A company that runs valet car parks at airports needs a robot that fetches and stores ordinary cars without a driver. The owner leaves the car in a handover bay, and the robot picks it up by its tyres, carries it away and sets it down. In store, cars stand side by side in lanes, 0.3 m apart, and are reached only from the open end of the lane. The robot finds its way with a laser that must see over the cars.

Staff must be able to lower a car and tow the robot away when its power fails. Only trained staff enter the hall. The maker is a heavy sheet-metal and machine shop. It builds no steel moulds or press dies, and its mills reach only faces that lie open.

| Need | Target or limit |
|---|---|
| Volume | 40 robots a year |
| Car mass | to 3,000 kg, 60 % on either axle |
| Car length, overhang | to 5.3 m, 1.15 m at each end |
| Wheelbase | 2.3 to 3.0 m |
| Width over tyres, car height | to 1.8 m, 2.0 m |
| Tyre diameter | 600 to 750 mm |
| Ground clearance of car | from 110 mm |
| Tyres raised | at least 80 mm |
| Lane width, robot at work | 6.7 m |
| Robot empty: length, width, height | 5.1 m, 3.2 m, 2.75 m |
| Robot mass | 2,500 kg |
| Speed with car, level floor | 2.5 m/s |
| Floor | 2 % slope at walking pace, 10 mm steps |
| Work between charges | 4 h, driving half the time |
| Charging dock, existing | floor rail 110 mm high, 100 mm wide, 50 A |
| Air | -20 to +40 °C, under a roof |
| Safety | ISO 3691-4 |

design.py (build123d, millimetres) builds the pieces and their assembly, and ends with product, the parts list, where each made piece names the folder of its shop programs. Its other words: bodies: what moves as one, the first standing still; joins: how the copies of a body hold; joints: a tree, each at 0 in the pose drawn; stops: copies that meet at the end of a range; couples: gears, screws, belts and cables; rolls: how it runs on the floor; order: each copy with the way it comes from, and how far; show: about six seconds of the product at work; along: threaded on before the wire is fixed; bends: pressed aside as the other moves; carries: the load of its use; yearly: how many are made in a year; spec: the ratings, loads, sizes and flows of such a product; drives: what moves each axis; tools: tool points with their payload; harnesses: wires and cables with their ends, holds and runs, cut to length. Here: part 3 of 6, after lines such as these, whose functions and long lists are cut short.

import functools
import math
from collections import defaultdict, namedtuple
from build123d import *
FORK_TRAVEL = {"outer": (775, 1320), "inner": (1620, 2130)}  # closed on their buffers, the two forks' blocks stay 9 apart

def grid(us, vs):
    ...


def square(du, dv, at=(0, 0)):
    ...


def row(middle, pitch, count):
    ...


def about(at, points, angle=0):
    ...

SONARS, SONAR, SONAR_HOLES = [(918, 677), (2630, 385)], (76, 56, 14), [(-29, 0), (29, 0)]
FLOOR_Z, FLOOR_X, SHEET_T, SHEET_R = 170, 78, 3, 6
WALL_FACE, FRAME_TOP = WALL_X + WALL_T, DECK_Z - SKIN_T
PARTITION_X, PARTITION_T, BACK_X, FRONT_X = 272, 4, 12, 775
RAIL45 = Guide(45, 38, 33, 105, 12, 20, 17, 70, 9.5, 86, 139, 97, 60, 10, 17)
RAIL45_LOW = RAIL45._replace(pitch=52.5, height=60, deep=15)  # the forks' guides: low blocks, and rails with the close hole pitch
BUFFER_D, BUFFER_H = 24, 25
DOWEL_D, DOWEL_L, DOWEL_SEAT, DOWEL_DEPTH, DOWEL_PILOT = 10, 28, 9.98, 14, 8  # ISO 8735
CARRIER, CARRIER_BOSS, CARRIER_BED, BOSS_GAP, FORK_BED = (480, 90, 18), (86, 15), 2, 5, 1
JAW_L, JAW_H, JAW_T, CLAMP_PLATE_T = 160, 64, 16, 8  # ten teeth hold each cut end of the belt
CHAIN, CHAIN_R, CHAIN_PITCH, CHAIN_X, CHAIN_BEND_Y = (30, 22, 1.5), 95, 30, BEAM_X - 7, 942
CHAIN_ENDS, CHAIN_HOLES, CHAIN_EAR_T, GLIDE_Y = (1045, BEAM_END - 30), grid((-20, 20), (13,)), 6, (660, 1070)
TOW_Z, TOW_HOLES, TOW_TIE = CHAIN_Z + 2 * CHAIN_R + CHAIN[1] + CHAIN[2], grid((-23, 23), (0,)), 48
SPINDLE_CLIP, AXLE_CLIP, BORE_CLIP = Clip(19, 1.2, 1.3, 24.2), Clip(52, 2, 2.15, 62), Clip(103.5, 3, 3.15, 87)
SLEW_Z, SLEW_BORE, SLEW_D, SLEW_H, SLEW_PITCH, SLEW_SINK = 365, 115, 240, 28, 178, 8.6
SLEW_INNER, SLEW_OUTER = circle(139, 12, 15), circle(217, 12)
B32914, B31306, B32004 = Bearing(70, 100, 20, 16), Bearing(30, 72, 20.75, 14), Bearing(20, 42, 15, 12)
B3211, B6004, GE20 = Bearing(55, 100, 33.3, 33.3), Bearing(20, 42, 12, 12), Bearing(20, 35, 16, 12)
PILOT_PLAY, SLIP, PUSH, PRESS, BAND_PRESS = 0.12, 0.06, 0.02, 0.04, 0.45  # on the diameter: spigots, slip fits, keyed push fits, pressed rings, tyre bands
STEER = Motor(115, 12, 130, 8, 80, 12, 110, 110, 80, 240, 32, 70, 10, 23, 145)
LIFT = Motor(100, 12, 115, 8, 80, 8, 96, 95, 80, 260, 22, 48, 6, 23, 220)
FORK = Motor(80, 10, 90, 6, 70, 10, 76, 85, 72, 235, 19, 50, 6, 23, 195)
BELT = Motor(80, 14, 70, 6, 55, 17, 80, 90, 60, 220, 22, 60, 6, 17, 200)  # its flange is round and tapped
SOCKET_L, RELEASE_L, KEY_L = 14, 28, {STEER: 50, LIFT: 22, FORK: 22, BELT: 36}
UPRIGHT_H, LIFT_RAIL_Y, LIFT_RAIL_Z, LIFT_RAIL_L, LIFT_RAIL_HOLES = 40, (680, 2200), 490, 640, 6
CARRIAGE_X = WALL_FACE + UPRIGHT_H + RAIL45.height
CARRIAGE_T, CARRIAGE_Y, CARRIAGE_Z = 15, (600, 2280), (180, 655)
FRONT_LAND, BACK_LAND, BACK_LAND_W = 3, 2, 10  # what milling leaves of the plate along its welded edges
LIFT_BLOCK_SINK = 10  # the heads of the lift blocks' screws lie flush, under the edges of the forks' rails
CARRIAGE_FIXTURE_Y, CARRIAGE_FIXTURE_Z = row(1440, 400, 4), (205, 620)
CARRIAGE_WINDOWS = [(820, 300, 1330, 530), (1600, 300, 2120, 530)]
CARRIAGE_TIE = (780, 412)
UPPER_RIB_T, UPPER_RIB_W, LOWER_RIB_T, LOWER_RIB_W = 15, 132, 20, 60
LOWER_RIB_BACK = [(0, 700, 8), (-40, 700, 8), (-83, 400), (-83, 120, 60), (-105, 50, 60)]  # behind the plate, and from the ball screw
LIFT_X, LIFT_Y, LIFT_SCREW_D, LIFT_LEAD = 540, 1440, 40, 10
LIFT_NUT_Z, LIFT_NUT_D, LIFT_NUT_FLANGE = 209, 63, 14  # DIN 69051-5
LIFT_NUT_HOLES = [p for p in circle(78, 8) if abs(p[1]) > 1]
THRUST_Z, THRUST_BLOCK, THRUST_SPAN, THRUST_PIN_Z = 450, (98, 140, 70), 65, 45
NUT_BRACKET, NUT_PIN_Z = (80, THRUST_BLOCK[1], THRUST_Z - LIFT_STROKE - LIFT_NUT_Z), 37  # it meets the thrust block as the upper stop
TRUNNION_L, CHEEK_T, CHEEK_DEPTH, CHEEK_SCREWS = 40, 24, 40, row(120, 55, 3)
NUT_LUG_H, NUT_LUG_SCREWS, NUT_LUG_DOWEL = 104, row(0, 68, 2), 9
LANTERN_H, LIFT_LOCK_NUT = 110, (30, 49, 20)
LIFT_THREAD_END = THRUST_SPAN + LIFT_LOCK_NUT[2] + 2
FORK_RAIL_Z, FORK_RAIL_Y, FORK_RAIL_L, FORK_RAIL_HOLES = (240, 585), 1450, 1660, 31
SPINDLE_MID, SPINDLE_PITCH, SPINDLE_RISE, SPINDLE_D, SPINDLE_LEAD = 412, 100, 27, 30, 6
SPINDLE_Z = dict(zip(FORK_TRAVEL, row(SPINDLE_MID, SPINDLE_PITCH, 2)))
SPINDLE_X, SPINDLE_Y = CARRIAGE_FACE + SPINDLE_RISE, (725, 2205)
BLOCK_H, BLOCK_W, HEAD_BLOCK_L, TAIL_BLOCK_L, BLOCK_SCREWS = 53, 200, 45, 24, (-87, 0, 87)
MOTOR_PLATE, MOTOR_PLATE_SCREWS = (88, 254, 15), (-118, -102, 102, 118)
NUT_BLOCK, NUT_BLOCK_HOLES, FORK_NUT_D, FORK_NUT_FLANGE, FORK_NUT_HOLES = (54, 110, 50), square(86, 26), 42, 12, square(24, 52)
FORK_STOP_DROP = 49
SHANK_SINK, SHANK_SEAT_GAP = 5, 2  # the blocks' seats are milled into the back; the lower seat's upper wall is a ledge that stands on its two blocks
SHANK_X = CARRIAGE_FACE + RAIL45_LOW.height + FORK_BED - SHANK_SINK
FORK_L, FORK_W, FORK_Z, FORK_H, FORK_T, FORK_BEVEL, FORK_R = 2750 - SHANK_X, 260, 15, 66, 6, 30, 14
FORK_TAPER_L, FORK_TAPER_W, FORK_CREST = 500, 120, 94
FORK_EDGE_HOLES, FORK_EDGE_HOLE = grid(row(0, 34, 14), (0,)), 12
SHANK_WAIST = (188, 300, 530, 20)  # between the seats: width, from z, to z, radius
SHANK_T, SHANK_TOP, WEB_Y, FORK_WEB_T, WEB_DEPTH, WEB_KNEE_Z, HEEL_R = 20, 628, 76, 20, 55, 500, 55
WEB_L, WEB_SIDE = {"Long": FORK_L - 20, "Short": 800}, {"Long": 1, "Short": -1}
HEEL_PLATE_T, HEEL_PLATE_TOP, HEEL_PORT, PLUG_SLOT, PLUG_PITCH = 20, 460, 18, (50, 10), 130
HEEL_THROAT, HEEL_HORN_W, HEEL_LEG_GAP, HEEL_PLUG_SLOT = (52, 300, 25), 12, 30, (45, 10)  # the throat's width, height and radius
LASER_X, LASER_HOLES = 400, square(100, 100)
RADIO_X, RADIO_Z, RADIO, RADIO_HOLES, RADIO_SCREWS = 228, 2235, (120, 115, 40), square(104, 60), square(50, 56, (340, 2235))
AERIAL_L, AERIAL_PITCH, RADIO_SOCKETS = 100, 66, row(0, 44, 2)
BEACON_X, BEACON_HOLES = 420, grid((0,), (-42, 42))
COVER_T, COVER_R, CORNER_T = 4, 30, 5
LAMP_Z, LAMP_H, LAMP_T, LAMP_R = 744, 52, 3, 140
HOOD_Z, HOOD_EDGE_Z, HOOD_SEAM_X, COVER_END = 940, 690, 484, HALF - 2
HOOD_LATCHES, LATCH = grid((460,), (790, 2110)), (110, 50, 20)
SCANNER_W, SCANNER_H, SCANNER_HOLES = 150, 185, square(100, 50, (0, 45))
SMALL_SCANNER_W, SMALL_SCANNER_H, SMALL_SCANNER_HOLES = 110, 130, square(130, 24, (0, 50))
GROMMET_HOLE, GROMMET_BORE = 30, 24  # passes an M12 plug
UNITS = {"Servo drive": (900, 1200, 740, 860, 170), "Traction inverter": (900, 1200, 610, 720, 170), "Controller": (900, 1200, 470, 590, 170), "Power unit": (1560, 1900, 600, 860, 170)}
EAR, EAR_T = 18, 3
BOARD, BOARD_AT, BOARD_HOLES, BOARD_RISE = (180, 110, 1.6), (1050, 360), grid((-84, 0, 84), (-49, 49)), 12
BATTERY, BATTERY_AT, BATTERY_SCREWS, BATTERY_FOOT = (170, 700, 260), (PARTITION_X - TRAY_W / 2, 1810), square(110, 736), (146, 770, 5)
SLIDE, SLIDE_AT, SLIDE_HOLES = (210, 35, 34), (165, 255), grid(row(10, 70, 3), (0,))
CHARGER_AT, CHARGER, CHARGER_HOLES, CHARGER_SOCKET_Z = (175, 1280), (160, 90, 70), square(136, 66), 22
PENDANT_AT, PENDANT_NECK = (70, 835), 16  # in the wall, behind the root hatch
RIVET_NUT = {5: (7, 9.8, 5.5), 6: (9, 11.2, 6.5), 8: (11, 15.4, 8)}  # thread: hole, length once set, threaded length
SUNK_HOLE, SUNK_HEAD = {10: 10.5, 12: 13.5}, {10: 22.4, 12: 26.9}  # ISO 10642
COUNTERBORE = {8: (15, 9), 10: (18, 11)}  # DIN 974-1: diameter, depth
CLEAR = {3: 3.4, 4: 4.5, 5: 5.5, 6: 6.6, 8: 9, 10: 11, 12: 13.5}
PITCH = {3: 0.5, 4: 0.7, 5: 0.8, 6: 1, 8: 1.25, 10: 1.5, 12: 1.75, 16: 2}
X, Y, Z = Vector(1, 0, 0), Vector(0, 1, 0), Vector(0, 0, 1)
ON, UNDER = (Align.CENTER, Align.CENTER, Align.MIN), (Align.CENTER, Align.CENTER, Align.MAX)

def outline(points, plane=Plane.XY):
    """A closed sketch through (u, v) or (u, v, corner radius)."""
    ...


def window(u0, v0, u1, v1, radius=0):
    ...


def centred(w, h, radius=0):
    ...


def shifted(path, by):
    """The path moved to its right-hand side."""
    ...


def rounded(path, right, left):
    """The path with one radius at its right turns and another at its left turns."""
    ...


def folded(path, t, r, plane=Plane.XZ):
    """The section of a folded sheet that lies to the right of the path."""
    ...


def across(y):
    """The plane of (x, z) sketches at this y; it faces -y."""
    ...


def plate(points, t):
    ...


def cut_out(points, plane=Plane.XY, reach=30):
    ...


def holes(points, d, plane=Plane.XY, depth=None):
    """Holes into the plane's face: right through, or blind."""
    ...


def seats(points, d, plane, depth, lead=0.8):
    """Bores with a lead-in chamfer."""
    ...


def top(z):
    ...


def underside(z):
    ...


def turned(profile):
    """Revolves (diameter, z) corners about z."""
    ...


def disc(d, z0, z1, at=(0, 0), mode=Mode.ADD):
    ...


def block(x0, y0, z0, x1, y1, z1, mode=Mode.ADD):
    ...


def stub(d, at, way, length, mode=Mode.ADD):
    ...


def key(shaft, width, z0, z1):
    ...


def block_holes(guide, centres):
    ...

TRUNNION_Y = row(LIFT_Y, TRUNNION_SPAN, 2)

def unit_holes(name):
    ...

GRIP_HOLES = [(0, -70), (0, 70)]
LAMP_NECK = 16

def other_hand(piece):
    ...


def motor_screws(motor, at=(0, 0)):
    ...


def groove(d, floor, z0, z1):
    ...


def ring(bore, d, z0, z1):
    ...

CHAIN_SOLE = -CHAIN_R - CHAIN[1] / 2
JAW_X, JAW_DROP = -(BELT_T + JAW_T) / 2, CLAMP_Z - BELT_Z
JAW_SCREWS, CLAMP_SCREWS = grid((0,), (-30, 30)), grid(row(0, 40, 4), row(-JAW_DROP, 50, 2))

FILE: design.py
def make_dowel():
    with BuildPart() as part:
        disc(DOWEL_D, -DOWEL_L, 0)
        chamfer(part.edges().filter_by(GeomType.CIRCLE), 0.8)
        holes([(0, 0)], 6, Plane.XY, 10)
    return part.part


def make_buffer():
    return ring(10.5, BUFFER_D, 0, BUFFER_H)


# ======== Lift and carriage

LIFT_BLOCK_HOLES = block_holes(RAIL45, grid(LIFT_RAIL_Y, FORK_RAIL_Z))
CARRIAGE_NUT_HOLES, CARRIAGE_DOWELS = (grid(TRUNNION_Y, [LIFT_NUT_Z + NUT_PIN_Z + v for v in levels]) for levels in (NUT_LUG_SCREWS, (NUT_LUG_DOWEL,)))
HEAD_BLOCK_Y, TAIL_BLOCK_Y = SPINDLE_Y[0] - HEAD_BLOCK_L / 2, SPINDLE_Y[1] + TAIL_BLOCK_L / 2 - 6
SPINDLE_BLOCK_HOLES = grid((HEAD_BLOCK_Y, TAIL_BLOCK_Y), [SPINDLE_MID + v for v in BLOCK_SCREWS])
FORK_STOPS = {which: [(y + way * (NUT_BLOCK[2] + BUFFER_D) / 2, SPINDLE_Z[which] + side * FORK_STOP_DROP) for y, way in zip(FORK_TRAVEL[which], (-1, 1))] for which, side in zip(FORK_TRAVEL, (-1, 1))}
SPINDLE_BORES = grid((SPINDLE_RISE,), row(0, SPINDLE_PITCH, 2))
FORK_RAIL_DATUMS = (FORK_RAIL_Z[0] - RAIL45_LOW.w / 2, FORK_RAIL_Z[1] + RAIL45_LOW.w / 2)
SPOT_FACES = [(LIFT_BLOCK_HOLES, COUNTERBORE[10][0], FRONT_LAND + LIFT_BLOCK_SINK), ([(y, z) for y, z in CARRIAGE_NUT_HOLES if z < FORK_RAIL_Z[0]], 34, FRONT_LAND)]  # places, diameter, depth


def make_carriage_plate():
    (y0, y1), (z0, z1) = CARRIAGE_Y, CARRIAGE_Z
    with BuildPart() as part:
        plate(window(y0, z0, y1, z1), CARRIAGE_T)
        for low, high in ((z0, FORK_RAIL_DATUMS[0]), (FORK_RAIL_DATUMS[1], z1)):
            block(y0, low, 0, y1, high, CARRIAGE_T / 2 + FRONT_LAND)
        block(y0, z0, -CARRIAGE_T / 2 - BACK_LAND, y1, z0 + BACK_LAND_W, 0)
        for points, d, depth in SPOT_FACES:
            holes(points, d, top(CARRIAGE_T / 2 + FRONT_LAND), depth)
        holes(grid(CARRIAGE_FIXTURE_Y, CARRIAGE_FIXTURE_Z), CLEAR[8])
        cut_out(window(y0 - 20, SPINDLE_MID - 92, y0 + 20, SPINDLE_MID + 92, 8))
        for corners in CARRIAGE_WINDOWS:
            cut_out(window(*corners, 40))
        holes(LIFT_BLOCK_HOLES + about(CARRIAGE_TIE, [(0, -12), (0, 12)]), CLEAR[10])
        holes(grid(row(FORK_RAIL_Y, RAIL45_LOW.pitch, FORK_RAIL_HOLES), FORK_RAIL_Z), RAIL45_LOW.screw)
        holes([p for pair in FORK_STOPS.values() for p in pair], 10)
        holes(CARRIAGE_DOWELS, DOWEL_SEAT)
        holes([(SPINDLE_MID + v, 0) for v in MOTOR_PLATE_SCREWS], 6, Plane((y0, 0, 0), Y, -X), 22)
        with Locations(*[(*p, CARRIAGE_T / 2) for p in CARRIAGE_NUT_HOLES]):
            CounterSinkHole(SUNK_HOLE[12] / 2, SUNK_HEAD[12] / 2, counter_sink_angle=90)
        with Locations(*[Plane((*p, -CARRIAGE_T / 2), z_dir=-Z) for p in SPINDLE_BLOCK_HOLES]):
            CounterSinkHole(SUNK_HOLE[10] / 2, SUNK_HEAD[10] / 2, counter_sink_angle=90)
    return part.part


def make_carriage_plate_mirrored():
    return other_hand(make_carriage_plate())


def make_lower_rib():
    y0, y1 = CARRIAGE_Y
    near, far = ([(x, LIFT_Y + side * y, *radius) for x, y, *radius in LOWER_RIB_BACK] for side in (-1, 1))
    with BuildPart() as part:
        plate([(0, y1), (LOWER_RIB_W, y1, 8), (LOWER_RIB_W, y0, 8), (0, y0), *near, *far[::-1]], LOWER_RIB_T)
        holes([(LIFT_X - CARRIAGE_X, LIFT_Y)], LIFT_SCREW_D + 6)
    return part.part


def make_upper_rib():
    y0, y1 = CARRIAGE_Y
    with BuildPart() as part:
        plate([(0, y0 + 20), (40, y0 + 20), (UPPER_RIB_W, y0 + 350), (UPPER_RIB_W, y1 - 350), (40, y1 - 20), (0, y1 - 20)], UPPER_RIB_T)
    return part.part


THRUST_BORE, HEAD_BORE = B31306.d - PRESS, B32004.d - PRESS
TRUNNION_SEAT, SWIVEL_BORE = GE20.bore - PRESS, GE20.d - PRESS


def trunnion_seats(z):
    for side in (-Y, Y):
        seats([(0, 0)], TRUNNION_SEAT, Plane(side * THRUST_BLOCK[1] / 2 + Z * z, X, side), TRUNNION_L - GE20.width + 1)


def make_thrust_block():
    depth, w, h = THRUST_BLOCK
    with BuildPart() as part:
        extrude(outline(centred(depth, w, 10)), h)
        holes([(0, 0)], B31306.d - 10)
        seats([(0, 0)], THRUST_BORE, underside(0), B31306.width)
        seats([(0, 0)], THRUST_BORE, top(h), h - THRUST_SPAN + B31306.width)
        holes(motor_screws(LIFT), LIFT.screw, top(h), 26)
        trunnion_seats(THRUST_PIN_Z)
    return part.part


LANTERN_SPIGOT, LANTERN_PORTS = B31306.d - PILOT_PLAY, (32, 86)
LANTERN = [(57, -4), (LANTERN_SPIGOT - 1, -4), (LANTERN_SPIGOT, -3.5), (LANTERN_SPIGOT, 0), (98, 0), (98, LANTERN_H), (LIFT.pilot + 2, LANTERN_H), (LIFT.pilot, LANTERN_H - 1), (LIFT.pilot, 8), (57, 8)]


def make_lantern():
    with BuildPart() as part:
        turned(LANTERN)
        holes(grid((0,), LANTERN_PORTS), 20, Plane.YZ.offset(50), 14)  # reach the coupling's clamp screws
    return part.part


def make_nut_bracket():
    depth, w, h = NUT_BRACKET
    with BuildPart() as part:
        extrude(outline(centred(depth, w, 25)), h)
        seats([(0, 0)], LIFT_NUT_D, underside(0), h)
        holes(LIFT_NUT_HOLES, 8, underside(0), 22)
        trunnion_seats(NUT_PIN_Z)
    return part.part


def swivel_plate(points):
    plate(points, CHEEK_T)
    for face in (top(CHEEK_T / 2), underside(-CHEEK_T / 2)):
        seats([(0, 0)], SWIVEL_BORE, face, CHEEK_T, 0.5)


def make_thrust_cheek():
    """About its trunnion, with +y up."""
    wall, crown = WALL_FACE - LIFT_X, CHEEK_SCREWS[-1] + 20
    with BuildPart() as part:
        swivel_plate([(wall, -THRUST_PIN_Z), (32, -THRUST_PIN_Z, 25), (32, 26, 25), (wall + CHEEK_DEPTH, 44, 14), (wall + CHEEK_DEPTH, crown), (wall, crown)])
        holes(grid(CHEEK_SCREWS, (0,)), CLEAR[8], Plane.YZ)
    return part.part


def make_nut_lug():
    """About its trunnion, with +y up."""
    foot, h = CARRIAGE_X - LIFT_X, NUT_LUG_H / 2
    with BuildPart() as part:
        swivel_plate([(foot, -h), (foot, h), (25, h, 10), (-28, 24, 20), (-28, -24, 20), (25, -h, 10)])
        holes(grid(NUT_LUG_SCREWS, (0,)), 12, Plane.YZ.offset(foot), 24)
        holes([(NUT_LUG_DOWEL, 0)], DOWEL_D, Plane.YZ.offset(foot), DOWEL_DEPTH + 3)
    return part.part


def make_swivel_inner():
    with BuildPart() as part:
        Sphere(14.5)
        Cylinder(GE20.d / 2, GE20.width, mode=Mode.INTERSECT)
        holes([(0, 0)], GE20.bore - PRESS / 4)
    return part.part


def make_swivel_outer():
    with BuildPart() as part:
        Cylinder(GE20.d / 2, GE20.cup)
        Sphere(14.52, mode=Mode.SUBTRACT)
    return part.part


def make_ball_screw():
    """Its shoulder is z = 0."""
    with BuildPart() as part:
        disc(LIFT_SCREW_D, LIFT_NUT_Z - 24 - THRUST_Z, 0)
        disc(B31306.bore + PRESS / 2, 0, THRUST_SPAN - 2)
        disc(B31306.bore, 0, LIFT_THREAD_END)
        disc(LIFT.shaft, 0, LIFT_THREAD_END + 38)
        key(LIFT.shaft, LIFT.key, LIFT_THREAD_END + 8, LIFT_THREAD_END + 34)
    return part.part


def make_ball_nut():
    with BuildPart() as part:
        disc(93, -LIFT_NUT_FLANGE, 0)
        Box(70, 100, 40, mode=Mode.INTERSECT)
        disc(LIFT_NUT_D, 0, 79)
        holes([(0, 0)], LIFT_SCREW_D + 0.1)
        holes(LIFT_NUT_HOLES, CLEAR[8])
    return part.part

def spindle_block(length):
    """Both spindles run along z; the foot is x = 0."""
    plate(window(0, -BLOCK_W / 2, BLOCK_H, BLOCK_W / 2, 3), length)
    holes(grid(BLOCK_SCREWS, (0,)), 10, Plane((0, 0, 0), Y, -X), 22)


def make_head_block():
    with BuildPart() as part:
        spindle_block(HEAD_BLOCK_L)
        holes(SPINDLE_BORES, 37)
        for face in (top(HEAD_BLOCK_L / 2), underside(-HEAD_BLOCK_L / 2)):
            seats(SPINDLE_BORES, HEAD_BORE, face, B32004.width)
    return part.part


def make_tail_block():
    with BuildPart() as part:
        spindle_block(TAIL_BLOCK_L)
        for face in (top(TAIL_BLOCK_L / 2), underside(-TAIL_BLOCK_L / 2)):
            seats(SPINDLE_BORES, B6004.d, face, TAIL_BLOCK_L)
    return part.part


def make_fork_motor_plate():
    w, h, t = MOTOR_PLATE
    with BuildPart() as part:
        extrude(outline(window(SPINDLE_RISE - w / 2, -h / 2, SPINDLE_RISE + w / 2, h / 2, 5)), t)
        seats(SPINDLE_BORES, FORK.pilot, top(t), t)
        holes([p for at in SPINDLE_BORES for p in motor_screws(FORK, at)], FORK.screw)
        holes(grid((-CARRIAGE_T / 2,), MOTOR_PLATE_SCREWS), CLEAR[6])
    return part.part


def make_nut_block():
    """The spindle runs along z; +x bears on the fork's shank."""
    depth, h, length = NUT_BLOCK
    front = SHANK_X - SPINDLE_X
    with BuildPart() as part:
        plate(window(front - depth, -h / 2, front, h / 2, 2), length)
        seats([(0, 0)], FORK_NUT_D, top(length / 2), length)
        holes(FORK_NUT_HOLES, 6, top(length / 2), 20)
        holes(NUT_BLOCK_HOLES, 10, Plane.YZ.offset(front), 24)
    return part.part


SPINDLE_L, SPINDLE_END, SPINDLE_KEY = SPINDLE_Y[1] - SPINDLE_Y[0], 14, 5


def make_lead_screw():
    """Its shoulder is z = 0."""
    end = SPINDLE_L + B6004.width
    with BuildPart() as part:
        disc(SPINDLE_D, 0, SPINDLE_L)
        disc(B32004.bore + PRESS / 4, 2 - HEAD_BLOCK_L, end)
        disc(B32004.bore, -HEAD_BLOCK_L - 8, end + 5)
        groove(B32004.bore, SPINDLE_CLIP.groove, end, end + SPINDLE_CLIP.slot)
        disc(SPINDLE_END, -HEAD_BLOCK_L - 38, 0)
        key(SPINDLE_END, SPINDLE_KEY, -HEAD_BLOCK_L - 36, -HEAD_BLOCK_L - 14)
    return part.part


def make_lead_nut():
    with BuildPart() as part:
        disc(72, 0, FORK_NUT_FLANGE)
        Box(48, 80, 40, mode=Mode.INTERSECT)
        disc(FORK_NUT_D, -48, 0)
        holes([(0, 0)], SPINDLE_D + 0.1)
        holes(FORK_NUT_HOLES, CLEAR[6])
    return part.part


def make_tail_bearing_outer():
    return ring(27.4, B6004.d, 0, B6004.width)


def make_tail_bearing_inner():
    return ring(B6004.bore, 27, 0, B6004.width)


def make_circlip(clip):
    with BuildPart() as part:
        turned(window(clip.groove, 0, clip.edge, clip.t))
        block(0, -0.08 * clip.groove, 0, clip.groove, 0.08 * clip.groove, clip.t, Mode.SUBTRACT)
    return part.part


# ======== Fork: a MAG weldment

FORK_TOP = FORK_Z + FORK_H
FORK_BLOCK_HOLES = block_holes(RAIL45_LOW, grid((-WEB_Y, WEB_Y), FORK_RAIL_Z))
FORK_BACK = [(SHANK_T, -FORK_W / 2), (FORK_L - FORK_TAPER_L, -FORK_W / 2), (FORK_L, FORK_TAPER_W - FORK_W / 2), (FORK_L, FORK_W / 2)]
FORK_LIP_H = 34.1
HEEL_PLATE_X, HEEL_PLATE_W = SHANK_T + WEB_DEPTH - HEEL_PLATE_T / 2, 2 * WEB_Y - FORK_WEB_T
HEEL_LEG_W = (HEEL_PLATE_W - HEEL_LEG_GAP) / 2
HEEL_LEGS = grid((HEEL_PLATE_X,), row(0, HEEL_LEG_GAP + HEEL_LEG_W, 2))
SHANK_SEATS = [(z - RAIL45_LOW.block_w / 2 - SHANK_SEAT_GAP, z + RAIL45_LOW.block_w / 2) for z in FORK_RAIL_Z]  # from z, to z
SHANK_FIXTURE_HOLES = grid(row(0, 90, 2), row(SPINDLE_MID, 200, 2))


def shank_nut_holes(which):
    return [(v, SPINDLE_Z[which] + u) for u, v in NUT_BLOCK_HOLES]


def make_fork_shank():
    w, (waist, low, high, radius) = FORK_W / 2, SHANK_WAIST
    side = [(w, FORK_Z), (w, low, 5), (waist / 2, low, radius), (waist / 2, high, radius), (w, high, 5), (w, SHANK_TOP, 15)]
    with BuildPart() as part:
        plate(side + [(-y, *rest) for y, *rest in side[::-1]], SHANK_T)
        for z0, z1 in SHANK_SEATS:
            block(-w, z0, -SHANK_T / 2, w, z1, SHANK_SINK - SHANK_T / 2, Mode.SUBTRACT)
        holes(SHANK_FIXTURE_HOLES, CLEAR[6])
        holes(FORK_BLOCK_HOLES + [p for which in FORK_TRAVEL for p in shank_nut_holes(which)], CLEAR[10])
    return part.part


def make_fork_bed():
    """Injected between a block and the shank while the blade is held level."""
    with BuildPart() as part:
        Box(RAIL45_LOW.steel_l, RAIL45_LOW.block_w, FORK_BED, align=UNDER)
        holes(square(RAIL45_LOW.holes, RAIL45_LOW.holes), CLEAR[10])
    return part.part


def fork_web(length):
    low, high, front = FORK_Z + FORK_T, FORK_TOP - FORK_T, SHANK_T + WEB_DEPTH
    with BuildPart() as part:
        plate([(SHANK_T, low), (length, low), (length, high), (front + HEEL_R + 5, high), (front + HEEL_R + 5, FORK_TOP), (front, FORK_TOP, HEEL_R), (front, WEB_KNEE_Z, 100), (SHANK_T + 20, SHANK_TOP - 20), (SHANK_T, SHANK_TOP - 20)], FORK_WEB_T)
    return part.part


def make_long_web():
    return fork_web(WEB_L["Long"])


def make_short_web():
    return fork_web(WEB_L["Short"])


def make_heel_plate():
    """Closes the heel to a box, against the blade's twist. Its legs reach through the top to the sole, and its horns run out along the webs."""
    w, low, (throat, *corner) = HEEL_PLATE_W / 2, FORK_Z + FORK_T, HEEL_THROAT
    side = [(HEEL_LEG_GAP / 2, FORK_TOP), (HEEL_LEG_GAP / 2, low), (w, low), (w, HEEL_PLATE_TOP), (w - HEEL_HORN_W, HEEL_PLATE_TOP), (throat / 2, *corner)]
    with BuildPart() as part:
        plate(side + [(-y, *rest) for y, *rest in side[::-1]], HEEL_PLATE_T)
        holes([(y, z) for y, z in FORK_BLOCK_HOLES if abs(y) < w and z < HEEL_PLATE_TOP], HEEL_PORT)  # pass four screws and their key
    return part.part


def fork_plan():
    return [*rounded(FORK_BACK, 15, 15), (SHANK_T, FORK_W / 2)]


def make_fork_sole():
    """Goes on last, and is welded to the webs and the heel plate through its slots."""
    with BuildPart() as part:
        plate(fork_plan(), FORK_T)
        with BuildSketch():
            with Locations(*[(x, WEB_SIDE[web] * WEB_Y) for web, length in WEB_L.items() for x in range(90, length - 30, PLUG_PITCH)]):
                SlotOverall(*PLUG_SLOT)
            with Locations(*HEEL_LEGS):
                SlotOverall(*HEEL_PLUG_SLOT, rotation=90)
        extrude(amount=FORK_T, both=True, mode=Mode.SUBTRACT)
    return part.part


def make_fork_top():
    """The tyre rides on its 30 degree bevel."""
    fall = (FORK_W / 2 - FORK_CREST) * math.tan(math.radians(FORK_BEVEL))
    with BuildPart() as part:
        extrude(folded([(-FORK_W / 2, FORK_TOP), (FORK_CREST, FORK_TOP), (FORK_W / 2, FORK_TOP - fall)], FORK_T, FORK_R, Plane.YZ), FORK_L)
        extrude(outline(fork_plan()), FORK_TOP, mode=Mode.INTERSECT)
        for y in (-WEB_Y, WEB_Y):
            block(0, y - FORK_WEB_T / 2 - 0.3, 0, SHANK_T + WEB_DEPTH + HEEL_R + 5.3, y + FORK_WEB_T / 2 + 0.3, FORK_TOP, Mode.SUBTRACT)
        with Locations(*HEEL_LEGS):
            Box(HEEL_PLATE_T + 0.6, HEEL_LEG_W + 0.6, FORK_TOP, align=ON, mode=Mode.SUBTRACT)
    return part.part


def make_fork_top_mirrored():
    return other_hand(make_fork_top())


def make_fork_edge():
    """Closes the blade's back and tip."""
    path = shifted([(FORK_L, FORK_CREST - 8), *FORK_BACK[-2::-1]], 5)
    tip, heel = Vector(path[1]), Vector(path[2])
    with BuildPart() as part:
        extrude(folded(path, SHEET_T, SHEET_R, Plane.XY), FORK_H / 2 - FORK_T, both=True)
        holes(FORK_EDGE_HOLES, FORK_EDGE_HOLE, Plane((tip + heel) / 2, tip - heel, (tip - heel).cross(Z)), SHEET_T)
    return part.part


def make_fork_lip():
    """Props the bevel's edge."""
    with BuildPart() as part:
        plate(window(SHANK_T, 0, FORK_L - 5, FORK_LIP_H), FORK_T)
    return part.part


# ======== Sensors, lamps and electrics


def make_stop_button():
    """Yellow lit collar, 22 mm body, M12 socket below; the panel's face is z = 0."""
    with BuildPart() as part:
        turned([(0, -40), (12, -40), (12, -30), (22, -30), (22, 0), (60, 0), (58, 12, 10), (36, 24), (18, 24), (18, 30), (0, 30)])
    return part.part


def make_stop_head():
    with BuildPart() as part:
        turned([(0, 30), (30, 30), (34, 36), (32, 48, 6), (0, 50)])
    return part.part


def panel_device(h):
    """A 22 mm body with an M12 socket below; the panel's face is z = 0."""
    turned([(0, -40), (12, -40), (12, -30), (22, -30), (22, 0), (30, 0), (29, h, 1), (0, h)])


def make_start_button():
    with BuildPart() as part:
        panel_device(8)
        disc(22, 8, 10)
    return part.part


def make_key_switch():
    with BuildPart() as part:
        panel_device(10)
        block(-1.2, -4.5, 4, 1.2, 4.5, 10, Mode.SUBTRACT)
    return part.part


def make_pendant_socket():
    """With its dust cap; the panel's face is z = 0."""
    with BuildPart() as part:
        turned([(0, -30), (12, -30), (12, -20), (PENDANT_NECK, -20), (PENDANT_NECK, 0), (22, 0), (22, 4), (15, 4), (15, 18, 1), (0, 18)])
    return part.part


def make_charge_contact():
    """Hangs under z = 0; its two sprung brushes are ramped along x, and the dock's rail presses them in by 10."""
    length, w, h = CHARGER
    with BuildPart() as part:
        extrude(outline(centred(length, w, 6)), -EAR_T)
        extrude(outline(centred(length - 50, w, 6)), 20 - h)
        for y in row(0, w / 2, 2):
            extrude(outline([(-50, 20 - h), (50, 20 - h), (25, -h), (-25, -h)], across(y)), 10, both=True)
        disc(40, 0, CHARGER_SOCKET_Z)
        holes(CHARGER_HOLES, CLEAR[5])
    return part.part


def make_panel_nut(thread):
    with BuildPart() as part:
        with BuildSketch():
            RegularPolygon(thread / 2 + 2.5, 6, major_radius=False)
            Circle(thread / 2, mode=Mode.SUBTRACT)
        extrude(amount=4)
    return part.part


def lamp_arc(inner, outer, h, angle):
    with BuildPart() as part:
        section = outline(window(inner, -h / 2, outer, h / 2), Plane.XZ.rotated((0, 0, -angle / 2)))
        revolve(section, Axis.Z, angle)
    return part.part


def make_lamp_bezel():
    """Wraps the corner and runs out in a point on the arm's side."""
    tangent = Plane(Rot(0, 0, 45) * Plane.YZ.offset(LAMP_R).location)
    with BuildPart() as part:
        add(lamp_arc(LAMP_R, LAMP_R + LAMP_T, LAMP_H, 90))
        extrude(outline([(0, -LAMP_H / 2), (34, -LAMP_H / 2), (34, 2 - LAMP_H / 2), (0, LAMP_H / 2)], tangent), LAMP_T)
        holes([(0, 0)], LAMP_NECK + 0.5, Plane.YZ.offset(LAMP_R + LAMP_T), 2 * LAMP_T)
    return part.part


def make_lamp_bezel_mirrored():
    return other_hand(make_lamp_bezel())


def make_corner_lamp():
    with BuildPart() as part:
        add(lamp_arc(LAMP_R + LAMP_T, LAMP_R + LAMP_T + 4, LAMP_H - 16, 72))
        stub(LAMP_NECK, (LAMP_R + LAMP_T + 1, 0, 0), -X, 20)
        stub(12, (LAMP_R, 0, 0), -X, 28)
    return part.part


def make_sonar():
    w, h, t = SONAR
    with BuildPart() as part:
        extrude(outline(centred(w, h, 6)), 5)
        extrude(outline(centred(44, h - 6, 8)), t)
        disc(20, -14, 0)
        disc(12, -24, 0)
        holes([(0, 0)], 18, top(t), 2)
        holes(SONAR_HOLES, CLEAR[5])
    return part.part


def scanner_socket(w):
    return Vector(0, 0.65 * w + SOCKET_L, -30), Y


def scanner_case(w, h):
    """Hangs from z = 0 and looks toward -y; its socket is at the back."""
    disc(w, -0.5 * h, 0)
    extrude(outline(window(-w / 2, 0, w / 2, 0.65 * w, 4)), -0.5 * h)
    extrude(outline(window(-w / 2, 0.42 * w, w / 2, 0.65 * w, 4)), -h)
    turned([(0.86 * w, -h), (w, -h), (w, 8 - h), (0.86 * w, 8 - h)])  # guard ring
    stub(12, scanner_socket(w)[0], -Y, SOCKET_L)


def make_scanner():
    with BuildPart() as part:
        scanner_case(SCANNER_W, SCANNER_H)
        holes(SCANNER_HOLES, 6, Plane.XY, 12)
        holes(grid(row(0, 14, 4), (-16,)), 7, across(-SCANNER_W / 2), 5)  # status lamps
        cut_out(window(-16, -40, 16, -26, 2), across(-SCANNER_W / 2), 3)  # display
        holes([(0, -56)], 16, across(-SCANNER_W / 2), 3)  # service port
    return part.part


def make_small_scanner():
    with BuildPart() as part:
        scanner_case(SMALL_SCANNER_W, SMALL_SCANNER_H)
        extrude(outline(window(-74, 30, 74, 70, 4)), -EAR_T)
        holes(SMALL_SCANNER_HOLES, CLEAR[5])
    return part.part


def make_scanner_window(w, h):
    with BuildPart() as part:
        turned([(0, -0.5 * h), (0.84 * w - 1, -0.5 * h), (0.78 * w, 2 - h, 6), (0, 2 - h)])
    return part.part


def make_navigation_laser():
    with BuildPart() as part:
        extrude(outline(centred(116, 116, 8)), 6)
        extrude(outline(centred(106, 106, 42)), 105)
        stub(12, (0, 0, 0), -Z, SOCKET_L)
        holes(LASER_HOLES, CLEAR[5])
    return part.part


def make_laser_head():
    with BuildPart() as part:
        turned([(0, 105), (84, 105), (102, 155), (102, 172, 10), (0, 172)])
    return part.part


def make_radio():
    """Its back is z = 0, +x is up."""
    w, h, t = RADIO
    with BuildPart() as part:
        extrude(outline(centred(h, w, 4)), 4)
        extrude(outline(centred(h, w - 30, 4)), t)
        for y in RADIO_SOCKETS:
            stub(12, (-h / 2, y, 26), -X, SOCKET_L)
        for y in row(0, AERIAL_PITCH, 2):
            stub(13, (h / 2, y, 23), X, 25)
            stub(9, (h / 2, y, 23), X, AERIAL_L)
        holes([(v, u) for u, v in RADIO_HOLES], CLEAR[5])
    return part.part


def make_beacon():
    with BuildPart() as part:
        turned([(0, -SOCKET_L), (12, -SOCKET_L), (12, 0), (64, 0), (64, 42), (0, 42)])
        extrude(outline(centred(24, 104, 10)), EAR_T)
        holes(BEACON_HOLES, CLEAR[5])
    return part.part


def make_sounder():
    with BuildPart() as part:
        turned([(0, 42), (56, 42), (56, 105, 8), (0, 105)])
    return part.part


def make_grip():
    with BuildPart() as part:
        extrude(outline(centred(44, 170, 8)), 12)
        extrude(outline(centred(28, 110, 8), top(3)), 9, mode=Mode.SUBTRACT)
        holes(GRIP_HOLES, 5, underside(0), 9)
    return part.part


def make_hatch_knob():
    with BuildPart() as part:
        disc(38, 0, 6)
        block(-5, -17, 6, 5, 17, 18)
        disc(6, -14, 0)
    return part.part


def make_hood_latch():
    length, w, h = LATCH
    with BuildPart() as part:
        extrude(outline(centred(length, w, 12), top(4)), h - 4, taper=10)
        fillet(part.edges().group_by(Axis.Z)[-1], 4)
        disc(36, 0, 4)
        disc(6, -16, 0)
        holes([(0, 0)], 16, top(h), 2)
    return part.part


def make_grommet(panel):
    """The panel lies under z = 0."""
    lip = GROMMET_HOLE + 2.4
    with BuildPart() as part:
        turned([(GROMMET_BORE, 3, 1), (lip, 3, 1), (lip, 0), (GROMMET_HOLE, 0), (GROMMET_HOLE, -panel), (lip, -panel), (lip, -panel - 3, 1), (GROMMET_BORE, -panel - 3, 1)])
    return part.part


HOOD_POST_H = HOOD_Z - COVER_T - FRAME_TOP


def make_standoff(thread, flats, h, stud):
    with BuildPart() as part:
        with BuildSketch():
            RegularPolygon(flats / 2, 6, major_radius=False)
        extrude(amount=h)
        disc(thread, -stud, 0)
        holes([(0, 0)], thread, top(h), 2.5 * thread)
    return part.part


# Sockets of the cabinet units: depth from the partition, height above the unit's middle, the end (-1 toward the tower) and size.
SOCKETS = {
    "Servo drive": {"lift": (50, 30, -1, 23), "outer": (95, 30, -1, 23), "inner": (140, 30, -1, 23), "corner": (80, -30, -1, 23), "tip": (145, -30, -1, 23), "bus": (35, 0, 1, 12), "length": (80, -30, 1, 17), "dc": (135, 0, 1, 40)},
    "Traction inverter": {"motor": (45, 0, -1, 40), "encoder": (105, 30, -1, 12), "bus": (35, 0, 1, 12), "dc": (135, 0, 1, 40)},
    "Controller": {"laser": (45, 35, -1, 12), "radio": (90, 35, -1, 12), "radio supply": (68, 0, -1, 12), "pendant": (135, 35, -1, 12), "nose": (45, -35, -1, 12), "arm": (90, -35, -1, 12), "back": (135, -35, -1, 12), "bus": (35, 0, 1, 17), "link": (110, 0, 1, 12)},
    "Power unit": {"servo": (135, 70, -1, 40), "traction": (135, -65, -1, 40), "bus": (35, 0, -1, 17), "charge": (88, 0, -1, 40), "battery": (100, 0, 1, 0), "pack": (36, 0, 1, 12)},
}


def unit_middle(name):
    y0, y1, z0, z1, _ = UNITS[name]
    return Vector(PARTITION_X, (y0 + y1) / 2, (z0 + z1) / 2)


def unit_socket(name, socket):
    """About the middle of the unit's back."""
    depth, rise, end, _ = SOCKETS[name][socket]
    return Vector(-depth, end * ((UNITS[name][1] - UNITS[name][0]) / 2 + SOCKET_L), rise), Y * end


def make_unit(name):
    """A finned case with two ears."""
    y0, y1, z0, z1, depth = UNITS[name]
    w, h, middle = (y1 - y0) / 2, (z1 - z0) / 2, unit_middle(name)
    with BuildPart() as part:
        block(-depth, -w, -h, 0, w, h)
        block(-EAR_T, -w - EAR, -h, 0, w + EAR, h)
        for y in row(0, 24, 11):
            block(-depth - 12, y - 2, 8 - h, -depth, y + 2, h - 8)
        for socket, (*_, d) in SOCKETS[name].items():
            mouth, out = unit_socket(name, socket)
            if d:
                stub(d, mouth, -out, SOCKET_L)
            else:
                block(mouth.X - 28, w, -13, mouth.X + 28, mouth.Y, 13)
        holes(about((-middle.Y, -middle.Z), unit_holes(name)), CLEAR[5], Plane.YZ, EAR_T)
    return part.part


def make_interface_board():
    with BuildPart() as part:
        extrude(outline(centred(*BOARD[:2])), BOARD[2])
        holes(BOARD_HOLES, 3.2)
    return part.part


BATTERY_SOCKET, BATTERY_DATA = Vector(0, 325, BATTERY[2] + 20), Vector(0, 280, BATTERY[2] + SOCKET_L)
BATTERY_KEY, BATTERY_FUSE = Vector(0, 130, BATTERY[2] + SOCKET_L), Vector(0, 175, BATTERY[2] + SOCKET_L)


def make_battery():
    """With two bow handles, to pull it out by and for the hoist."""
    w, length, h = BATTERY
    with BuildPart() as part:
        extrude(outline(centred(w, length, 6)), h)
        Box(*BATTERY_FOOT, align=ON)
        for y in row(0, 440, 2):
            extrude(folded([(-75, h), (-75, h + 45), (75, h + 45), (75, h)], 10, 8, across(y)), 8, both=True)
        with Locations(BATTERY_SOCKET):
            Box(56, 26, 20, align=UNDER)
        for d, at in ((12, BATTERY_DATA), (12, BATTERY_KEY), (18, BATTERY_FUSE)):
            stub(d, at, -Z, SOCKET_L)
        holes(BATTERY_SCREWS, CLEAR[8])
    return part.part


def make_slide_half():
    """One rail of the slide with its share of the ball cages and the middle member; its back is z = 0"""
    length, h, t = SLIDE
    with BuildPart() as part:
        Box(length, h, t / 2 - 2, align=ON)
        Box(length, h / 2, t / 2, align=ON)
        holes(SLIDE_HOLES, 6, underside(0), 8)
    return part.part


# ======== Screws: the face that bears is z = 0

HEADS = {"ISO4762": {3: (5.5, 3), 5: (8.5, 5), 6: (10, 6), 8: (13, 8), 10: (16, 10), 12: (18, 12)}, "ISO7380": {5: (9.5, 2.75), 6: (10.5, 3.3), 8: (14, 4.4), 10: (17.5, 5.5)},
         "ISO4017": {8: (13, 5.3), 12: (18, 7.5), 16: (24, 10)}, "ISO10642": {d: (head, 0) for d, head in SUNK_HEAD.items()}}


def make_screw(standard, d, length):
    head, h = HEADS[standard][d]
    tip = [(0, -length), (d - 1, -length), (d, 0.5 - length)]
    with BuildPart() as part:
        if standard == "ISO4762":
            turned([*tip, (d, 0), (head, 0), (head, 0.9 * h), (head - 0.2 * h, h), (0, h)])
        elif standard == "ISO7380":
            turned([*tip, (d, 0), (head, 0), (head, 0.15 * h), (0.82 * head, 0.6 * h), (0.5 * head, h), (0, h)])
        elif standard == "ISO10642":
            turned([*tip, (d, (d - head) / 2), (head, 0), (0, 0)])
        else:
            turned([*tip, (d, 0), (0, 0)])
        with BuildSketch(top(h)):
            RegularPolygon(head / 2 if standard == "ISO4017" else d * (0.4 if standard == "ISO4762" else 0.3), 6, major_radius=False)
        if standard == "ISO4017":
            extrude(amount=-h)
        else:
            extrude(amount=-0.35 * d, mode=Mode.SUBTRACT)
    return part.part


def make_nut(d, flats, h):
    with BuildPart() as part:
        with BuildSketch():
            RegularPolygon(flats / 2, 6, major_radius=False)
            Circle(d / 2, mode=Mode.SUBTRACT)
        extrude(amount=h)
        turned([(d, h), (0.94 * flats, h), (0.8 * flats, h + 0.3 * d), (d, h + 0.3 * d)])
    return part.part


def make_rivet_nut(d):
    # At its set length and flush with the face, without its rim and its folded collar
    hole, length, threaded = RIVET_NUT[d]
    with BuildPart() as part:
        turned([(hole - 1.6, 0), (hole, 0), (hole, 0.4 - length), (hole - 0.8, -length), (d, -length), (d, threaded - length), (hole - 1.6, threaded - length)])
    return part.part


def make_washer(bore, d, t):
    return ring(bore, d, 0, t)


# ======== The list of pieces

S355, S235, CRMO, ALU, ALU_SHEET = "structural steel S355", "mild steel S235", "alloy steel 42CrMo4", "aluminium 6061-T6", "aluminium 5052-H32"
GREY, DARK, BLACK, WHITE, ZINC = "#74777b paint", "#3c3f44 paint", "black paint", "white plastic", "zinc steel"


def made(material, finish, *names):
    return {name: {"folder": name.lower().replace(" ", "_"), "material": material, "finish": finish} for name in names}


def bought(what, material, parts):
    """One unit as sold: {piece: (finish, grams, threads ...)}."""
    return {name: {"bought": what, "material": material, "finish": finish, "grams": grams, **({"threads": threads} if threads else {})} for name, (finish, grams, *threads) in parts.items()}


def thread(d, z0, z1, at=(0, 0), male=False, pitch=None):
    return {"male": male, "d": d, "pitch": pitch or PITCH[d], "from": [*at, z0], "to": [*at, z1]}


def tapped(points, d, z0, z1):
    return [thread(d, z0, z1, at) for at in points]


def guide_threads(g):
    return tapped(square(g.holes, g.holes), g.thread, g.height, g.height - g.deep)


CLAMP_THREADS = [{"male": False, "d": 6, "pitch": PITCH[6], "from": [JAW_X + JAW_T / 2, *at], "to": [JAW_X - JAW_T / 2, *at]} for at in CLAMP_SCREWS]
RIVET_NUT_GRAMS = {5: 1.6, 6: 3.4, 8: 6}
PIECES = {
    **made(S355, GREY, "Wall", "Carriage rest", "Ledge", "Knee", "Bulkhead", "End plate", "Floor", "Partition", "Partition mirrored", "Doubler", "Tower back", "Tower seat", "Upright", "Back rail", "Glide bar", "Back post", "Front post", "Beam lug", "Tie tab",
           "Tower corner", "Roof frame", "Bay wall", "Battery cheek", "Outer side", "Inner side", "Arm top", "Arm top mirrored", "Arm bottom", "Arm bottom mirrored", "Tip seat", "Nose shelf", "Root hatch frame", "Tip hatch frame",
           "Deck rail", "Root rib", "Belly strap", "Tip eye"),
    **made(S235, GREY, "Mast side", "Mast back", "Mast front", "Mast foot", "Mast top", "Conduit"),
    **made(S235, DARK, "Radio bracket", "Scanner hanger", "Battery tray"),
    **made(S355, DARK, "Beam", "Rail pad", "Jack lug", "Stop pad", "Chain lug", "Idler plate", "Carriage plate", "Carriage plate mirrored", "Lower rib", "Upper rib", "Wheel leg"),
    **made(S355, GREY, "Fork shank", "Long web", "Short web", "Heel plate", "Fork sole", "Fork top", "Fork top mirrored", "Fork edge", "Fork lip"),
    **made(S355, ZINC, "Module plate", "Bearing flange", "Thrust block", "Nut bracket", "Head block", "Tail block", "Nut block", "Block carrier", "Thrust cheek", "Nut lug", "Belt motor plate"),
    **made(CRMO, "blackened steel", "Turntable", "Steering pinion", "Axle", "Drive axle"),
    **made("stainless steel 304", "bright steel", "Gear cover", "Flange shim"),
    **made(ALU, "aluminium", "Rim", "Lantern", "Fork motor plate", "Short clamp arm", "Long clamp arm"),
    **made(ALU_SHEET, GREY, "Back panel", "Back panel mirrored", "Root hatch", "Tip hatch"),
    **made("ABS", WHITE, "Corner cover", "Corner cover mirrored", "Hood", "Hood mirrored", "Front cover", "Front cover mirrored"),
    **made(ALU_SHEET, BLACK, "Skirt", "Mount plate", "Port cover", "Mast strip", "Beam guard", "Belt guard"),
    **made("ABS", "black plastic", "Tip cap", "Hood foot", "Mast guard"),
    **made("PA12", "black plastic", "Lamp bezel", "Lamp bezel mirrored", "Gear case"),
    **made("foam", "black rubber", "Hood seal"),
    **made("FR4", "green", "Interface board"),
    **bought("crossed roller slewing ring 115 x 240 x 28, sealed, static 135 kN", "bearing steel", {"Slewing outer ring": ("ground steel", 3971), "Slewing inner ring": ("ground steel", 2829, *tapped(SLEW_INNER, 8, 0, SLEW_H))}),
    **bought("spiral bevel gearbox set 4.5:1 with differential and sealed pinion cartridge, 600 N m", "steel",
             {"Crown wheel": ("grey steel", 3100), "Side gear": ("grey steel", 285), "Planet gear": ("grey steel", 80), "Bevel pinion": ("grey steel", 1250), "Pinion cartridge": ("ground steel", 550)}),
    **bought("spline sleeve ISO 14 6 x 21 x 25, 40 x 55, hardened", "steel", {"Spline sleeve": ("blackened steel", 360)}),
    # Three taper roller bearings at their catalogue sizes, drawn without rollers and cage
    **bought("differential bearing, cup and cone of size 32914", "bearing steel", {"Case cup": ("ground steel", 115), "Case cone": ("ground steel", 375)}),
    **bought("thrust-taking bearing, steep cup and cone of size 31306, 52 kN", "bearing steel", {"Lift cup": ("ground steel", 135), "Lift cone": ("ground steel", 255)}),
    **bought("taper roller bearing 32004, 20 x 42 x 15", "bearing steel", {"Spindle cup": ("ground steel", 35), "Spindle cone": ("ground steel", 62)}),
    **bought("sealed double-row angular contact wheel bearing 3211-2RS, 55 x 100 x 33.3, 60 kN", "bearing steel", {"Wheel bearing outer": ("ground steel", 680), "Wheel bearing inner": ("ground steel", 320)}),
    **bought("spherical plain bearing GE 20, PTFE lined, 20 x 35 x 16, 31 kN, static 78 kN", "bearing steel", {"Swivel outer": ("ground steel", 33), "Swivel inner": ("ground steel", 33)}),
    "Tail bearing outer": {"bought": "BEARING 6004"},
    "Tail bearing inner": {"bought": "BEARING 6004"},
    **bought("external circlip DIN 471 20 x 1.2", "spring steel", {"Circlip": ("blackened steel", 2)}),
    **bought("external circlip DIN 471 55 x 2", "spring steel", {"Axle circlip": ("blackened steel", 12)}),
    **bought("internal circlip DIN 472 100 x 3", "spring steel", {"Bore circlip": ("blackened steel", 44)}),
    **bought("V-ring seal VL 170", "rubber NBR", {"V-ring": ("black rubber", 25)}),
    **bought("grease nipple DIN 71412 A M6", "steel", {"Grease nipple": (ZINC, 3, thread(6, 0, -5.5, male=True))}),
    **bought("sealing end cap 50 x 10", "rubber NBR", {"Leg plug": ("black rubber", 18)}),
    **bought("shim ring 42 x 50 x 0.5", "steel", {"Cartridge shim": ("bright steel", 2)}),
    **bought("hardened dowel pin with pulling thread, ISO 8735 10 x 28", "bearing steel", {"Dowel": ("ground steel", 15)}),
    **bought("hardened dowel pin ISO 8734 12 m6 x 24", "bearing steel", {"Locating pin": ("ground steel", 21)}),
    **bought("hardened dowel pin ISO 8734 20 m6 x 40", "bearing steel", {"Trunnion": ("ground steel", 98)}),
    **bought("steel-filled epoxy bedding resin, 150 MPa, 100 ml", "epoxy resin", {"Carrier bed": ("dark grey plastic", 200)}),
    **bought("steel-filled epoxy bedding resin, 150 MPa, 8 ml", "epoxy resin", {"Fork bed": ("dark grey plastic", 16)}),
    **{name: entry for d, (_, length, threaded) in RIVET_NUT.items() for name, entry in bought(
        f"blind rivet nut M{d}, reduced head, knurled", "steel", {f"Rivet nut M{d}": (ZINC, RIVET_NUT_GRAMS[d], thread(d, threaded - length, -length))}).items()},
    **bought("thick washer DIN 7349 M8", "steel", {"Washer": (ZINC, 9)}),
    **bought("spacer sleeve 6.2 x 7.8 x 4", "steel", {"Cover sleeve": (ZINC, 0.6)}),
    **bought("large or penny washer ISO7093 M6, 18 x 1.6, zinc steel", "mild steel", {"Cover washer": (ZINC, 2.8)}),
    **bought("countersunk shaft end plate 45 x 6 for M10, hardened", "steel", {"Pinion washer": ("blackened steel", 65)}),
    **bought("press-on tyre 320 x 94 x 250, polyurethane on a steel band, 1800 kg", "polyurethane", {"Tyre": ("black rubber", 6100)}),
    **bought("traction servo motor 48 V 2.2 kW 14 N m, to 3250 rpm, with spring brake 32 N m and its latching hand release, encoder and planetary gearbox 4:1", "steel", {"Traction motor": (BLACK, 23000), "Traction output": ("bright steel", 500)}),
    **bought("steering servo motor 48 V 750 W 2.4 N m with spring brake 3.2 N m, hand release, crank socket, absolute encoder and planetary gearbox 70:1 of size 115, 300 N m", "steel",
             {"Steering motor": (BLACK, 10000), "Steering output": ("bright steel", 1050, thread(10, -STEER.shaft_l, 28 - STEER.shaft_l))}),
    **bought("lift servo motor 48 V 1 kW 3.2 N m with spring brake 5 N m, hand release, crank socket, absolute encoder and planetary gearbox 20:1", "steel", {"Lift motor": (BLACK, 8000), "Lift output": ("bright steel", 500)}),
    **bought("fork servo motor 48 V 750 W 2.4 N m with spring brake, absolute encoder and planetary gearbox 6:1", "steel", {"Fork motor": (BLACK, 4800), "Fork output": ("bright steel", 400)}),
    **bought("length servo motor 48 V 400 W 1.3 N m with spring brake 2 N m, absolute encoder and planetary gearbox 80:1, output on taper rollers for 5.5 kN radial", "steel",
             {"Belt motor": (BLACK, 4300, *tapped(motor_screws(BELT), BELT.screw, 0, BELT.flange_t)), "Belt output": ("bright steel", 600)}),
    **bought("jaw coupling 55 x 78, keyed clamp hubs 22 / 22, 95 N m", "aluminium", {"Lift coupling": ("aluminium", 390)}),
    **bought("jaw coupling 40 x 62, keyed clamp hubs 14 / 19, 21 N m, peak 42 N m", "aluminium", {"Fork coupling": ("aluminium", 150)}),
    **bought("precision lock nut KMT 6, M30 x 1.5, with three locking pins", "steel", {"Lift lock nut": ("bright steel", 170, thread(30, 0, LIFT_LOCK_NUT[2], pitch=1.5))}),
    **bought("self-locking slotted lock nut M20 x 1", "steel", {"Spindle lock nut": ("bright steel", 20, thread(20, 0, 6, pitch=1))}),
    **bought("ball screw and nut 40 x 10, thread 265 long, 52.9 kN", "bearing steel", {"Ball screw": ("bright steel", 3000, thread(30, LIFT_THREAD_END, THRUST_SPAN - 2, male=True, pitch=1.5)), "Ball nut": ("grey steel", 1471)}),
    **bought("lead screw Tr30 x 6, 1480 long, ends machined, with bronze flange nut", "steel", {"Lead screw": ("bright steel", 6900, thread(20, -HEAD_BLOCK_L - 8, 2 - HEAD_BLOCK_L, male=True, pitch=1)), "Lead nut": ("bronze", 520)}),
    **bought("profile rail and roller carriage 45, 106 kN, static 209 kN, with wipers, long-term lubricators and soft pilot holes for pins", "bearing steel", {"Beam rail": ("ground steel", 30600), "Lift rail": ("ground steel", 6660), "Large block": ("ground steel", 3100, *guide_threads(RAIL45))}),
    **bought("profile rail and low roller carriage 45, 1660 long, holes at 52.5, 106 kN, static 209 kN, with long-term lubricators", "bearing steel", {"Fork rail": ("ground steel", 17100), "Fork block": ("ground steel", 2450, *guide_threads(RAIL45_LOW))}),
    **bought("buffer bush 24 x 25, polyurethane on a steel sleeve", "polyurethane", {"Buffer": ("#c8891e plastic", 25)}),
    **bought("timing pulley 8M, 24 teeth, 36 mm belt, bore 22, keyway and clamp hub", "steel", {"Drive pulley": ("blackened steel", 780)}),
    **bought("idler pulley 8M, 24 teeth, 36 mm belt, on a double-row ball bearing", "steel", {"Idler pulley": ("blackened steel", 690), "Idler hub": ("bright steel", 180)}),
    **bought("timing belt 8M, 36 wide, carbon cords, 6.8 kN, cut to 5792 and closed in a clamp", "rubber", {"Belt": ("black rubber", 980)}),
    **bought("energy chain 27 x 19 inside, R95, 750 long, end brackets with brass inserts", "PA6",
             {"Energy chain": ("black plastic", 180, *tapped(about((0, CHAIN_ENDS[0] - CHAIN_BEND_Y), CHAIN_HOLES), 5, CHAIN_SOLE, CHAIN_SOLE + CHAIN_EAR_T)),
              "Chain bracket": ("black plastic", 10, *tapped(TOW_HOLES, 5, 0, -6))}),
    **bought("toothed belt clamp 8M, 36 wide, 20 teeth, with its clamp plate", "aluminium",
             {"Belt clamp": ("aluminium", 470, *tapped(about((JAW_X, 0), JAW_SCREWS), 8, 0, -18), *CLAMP_THREADS), "Clamp plate": ("aluminium", 215)}),
    **bought("emergency stop button 22 mm, twist release, 2 NC, lit yellow collar 24 V, M12 socket", "PA6", {"Stop button": ("yellow plastic", 60, thread(22, 0, -30, male=True, pitch=1.5)), "Stop head": ("red plastic", 14)}),
    **bought("start and reset push button 22 mm, 1 NO, 24 V, M12 socket", "PA6", {"Start button": ("black plastic", 25, thread(22, 0, -30, male=True, pitch=1.5))}),
    **bought("key switch 22 mm, key comes out when off, 1 NO, 60 V 2 A, M12 socket", "PA6", {"Key switch": ("black plastic", 30, thread(22, 0, -30, male=True, pitch=1.5))}),
    **bought("bulkhead socket M12 for the hand pendant, M16 neck, with dust cap", "brass", {"Pendant socket": ("nickel", 40, thread(PENDANT_NECK, 0, -20, male=True, pitch=1.5))}),
    **bought("charging collector 60 V 50 A with two sprung brushes, stroke 18, M40 socket", "PA6", {"Charge contact": ("black plastic", 950)}),
    **bought("panel nut M22 x 1.5", "brass", {"Button nut": ("nickel", 8, thread(22, 0, 4, pitch=1.5))}),
    **bought("panel nut M16 x 1.5", "brass", {"Lamp nut": ("nickel", 6, thread(16, 0, 4, pitch=1.5))}),
    **bought("curved LED strip lamp 24 V 4 W, M12 socket", "PC", {"Corner lamp": ("#ff6a5e plastic", 70, {"male": True, "d": LAMP_NECK, "pitch": 1.5, "from": [LAMP_R, 0, 0], "to": [LAMP_R - 16, 0, 0]})}),
    **bought("ultrasonic distance sensor 24 V 1 W, M12 socket", "PBT", {"Sonar": ("black plastic", 60)}),
    **bought("safety laser scanner 190 degrees, 24 V 20 W, M12 socket", "aluminium", {"Scanner": ("#d9dad2 paint", 3000, *tapped(SCANNER_HOLES, 6, 0, -12)), "Scanner window": ("black plastic", 500)}),
    **bought("safety laser scanner 270 degrees with mounting ears, 24 V 8 W, M12 socket", "aluminium", {"Small scanner": ("#d9dad2 paint", 1000), "Small scanner window": ("black plastic", 200)}),
    **bought("navigation laser 360 degrees, 24 V 12 W, M12 socket", "aluminium", {"Navigation laser": ("#3f8fd0 paint", 1300), "Laser head": ("black plastic", 300)}),
    **bought("wireless client with two rod aerials, 24 V 6 W, M12 socket", "aluminium", {"Radio": (DARK, 520)}),

    **bought("red LED signal lamp with sounder, 24 V 5 W, M12 socket", "PC", {"Beacon": ("red plastic", 90), "Sounder": ("black plastic", 80)}),
    **bought("tray handle 170 x 44 with two M5 inserts", "PA6", {"Grip": ("black plastic", 65, *tapped(GRIP_HOLES, 5, 0, 9))}),
    **bought("captive wing knob screw M6 x 14", "steel", {"Hatch knob": ("black plastic", 18, thread(6, 0, -14, male=True))}),
    **bought("lockable turn latch 110 x 50 with stud M6 x 16", "PA6", {"Hood latch": ("black plastic", 90, thread(6, 0, -16, male=True))}),
    **bought("self-adhesive rubbing strip 22 x 5, 820 long", "rubber EPDM", {"Rubbing strip": ("black rubber", 110)}),
    **bought("self-adhesive white reflector 76 x 18", "acrylic", {"Reflector": (WHITE, 6)}),
    **bought("self-adhesive edge channel 10 x 16 for 6 mm plate, 690 long", "rubber EPDM", {"Arch trim": ("black rubber", 60)}),
    **bought("hexagon standoff M6 x 61, male-female", "steel", {"Hood post": (ZINC, 66, thread(6, 0, -12, male=True), thread(6, HOOD_POST_H, HOOD_POST_H - 15))}),
    **bought("hexagon standoff M3 x 12, male-female", "brass", {"Board post": ("nickel", 2.5, thread(3, 0, -6, male=True), thread(3, BOARD_RISE, BOARD_RISE - 7.5))}),
    **bought("open grommet 30 x 24 for 3 mm sheet", "rubber", {"Grommet": ("black rubber", 4)}),
    **bought("open grommet 30 x 24 for 5 mm plate", "rubber", {"Plate grommet": ("black rubber", 5)}),
    **bought("push-in end bush for steel conduit 50", "rubber", {"Conduit bush": ("black rubber", 8)}),
    **bought("six-axis servo drive 48 V 60 A with brake outputs, short-circuit braking when off, CAN and safe torque off", "aluminium", {"Servo drive": ("aluminium", 5200)}),
    **bought("traction inverter 48 V 55 A, 150 A peak, with brake output, CAN and safe torque off", "aluminium", {"Traction inverter": ("aluminium", 4800)}),
    **bought("vehicle and safety controller 24 V 25 W, PL e, with test-pulsed inputs, two safe outputs 2 A, Ethernet switch and CAN", "aluminium", {"Controller": ("#d8b520 paint", 3200)}),
    **bought("power unit 48 V: three fuses 63 A, precharge, two contactors 200 A with mirror contacts, charge contactor and a 24 V 240 W converter", "aluminium", {"Power unit": ("light grey paint", 7500)}),
    **bought("LiFePO4 traction battery 48 V 105 Ah in a steel case, with protection (BMS), a 300 W heater that keeps the cells at 5 °C, thermistors, main contactor, 125 A fuse, keyed SB175, M12 data socket, and a 2 A fuse ahead of its M12 key socket (4-pole, 250 V)", "steel", {"Battery": (DARK, 50000)}),
    **bought("telescopic ball slide 35 x 34 x 210, stroke 254, with end stops, 50 kg", "steel", {name: (ZINC, 640, *tapped(SLIDE_HOLES, 6, 0, 8)) for name in ("Fixed slide", "Moving slide")}),
    "Small nut": {"bought": "ISO7040 M5"},
    "Wheel washer": {"bought": "ISO7089 M12"},
}
PIECES["Belt"]["flexible"] = True
PIECES["Energy chain"]["flexible"] = True  # its links are stiff and hinge on each other
# Cap screws are of class 12.9, button and sunk screws 10.9, hexagon bolts 8.8; all that have no lock nut go in with medium threadlocker
SCREW_NAMES = {"ISO4762": "Cap screw", "ISO7380": "Button screw", "ISO4017": "Hex bolt", "ISO10642": "Sunk screw"}
CAP_HEAD, BUTTON, HEX, SUNK = SCREW_NAMES

# A copy in the rear half is the mirrored piece, or the same piece turned over: about its xz plane unless listed here.
EVEN_IN_Z = {"Wall", "Knee", "Doubler", "Bulkhead", "End plate", "Floor", "Tower back", "Tower seat", "Outer side", "Inner side", "Root hatch frame", "Tip hatch frame", "Skirt", "Hood seal",
             "Tower corner", "Root rib", "Belly strap", "Tip eye", "Carriage rest", "Thrust cheek", "Nut lug",
             "Roof frame", "Bay wall", "Battery cheek", "Beam guard", "Belt guard", "Rubbing strip", "Arch trim", *UNITS, "Chain lug", "Lower rib", "Upper rib", "Long web", "Short web", "Heel plate", "Fork sole", "Fork edge", "Fork lip"}
EVEN_IN_X = {"Scanner", "Small scanner", "Scanner hanger", "Battery", "Energy chain", "Fork shank"}


# ======== Where each copy goes, what holds it, and in what order

AT, BODIES, JOINS = defaultdict(list), defaultdict(list, {"front frame": []}), []
JOINTS, COUPLES, STOPS, DRIVES, TOOLS, ROLLING, CARRIES, BENDS = [], [], [], [], [], [], [], []


def pose(origin, z=Z, x=None):
    return Plane(origin, x or (Y if abs(Vector(z).X) > 0.9 else X), z).location


def along_x(x):
    """The place of a (y, z) plate whose middle lies at this x."""
    return Plane.YZ.offset(x).location


def along_y(y):
    return across(y).location


def numbers(vector):
    return [round(v, 4) + 0.0 for v in vector]
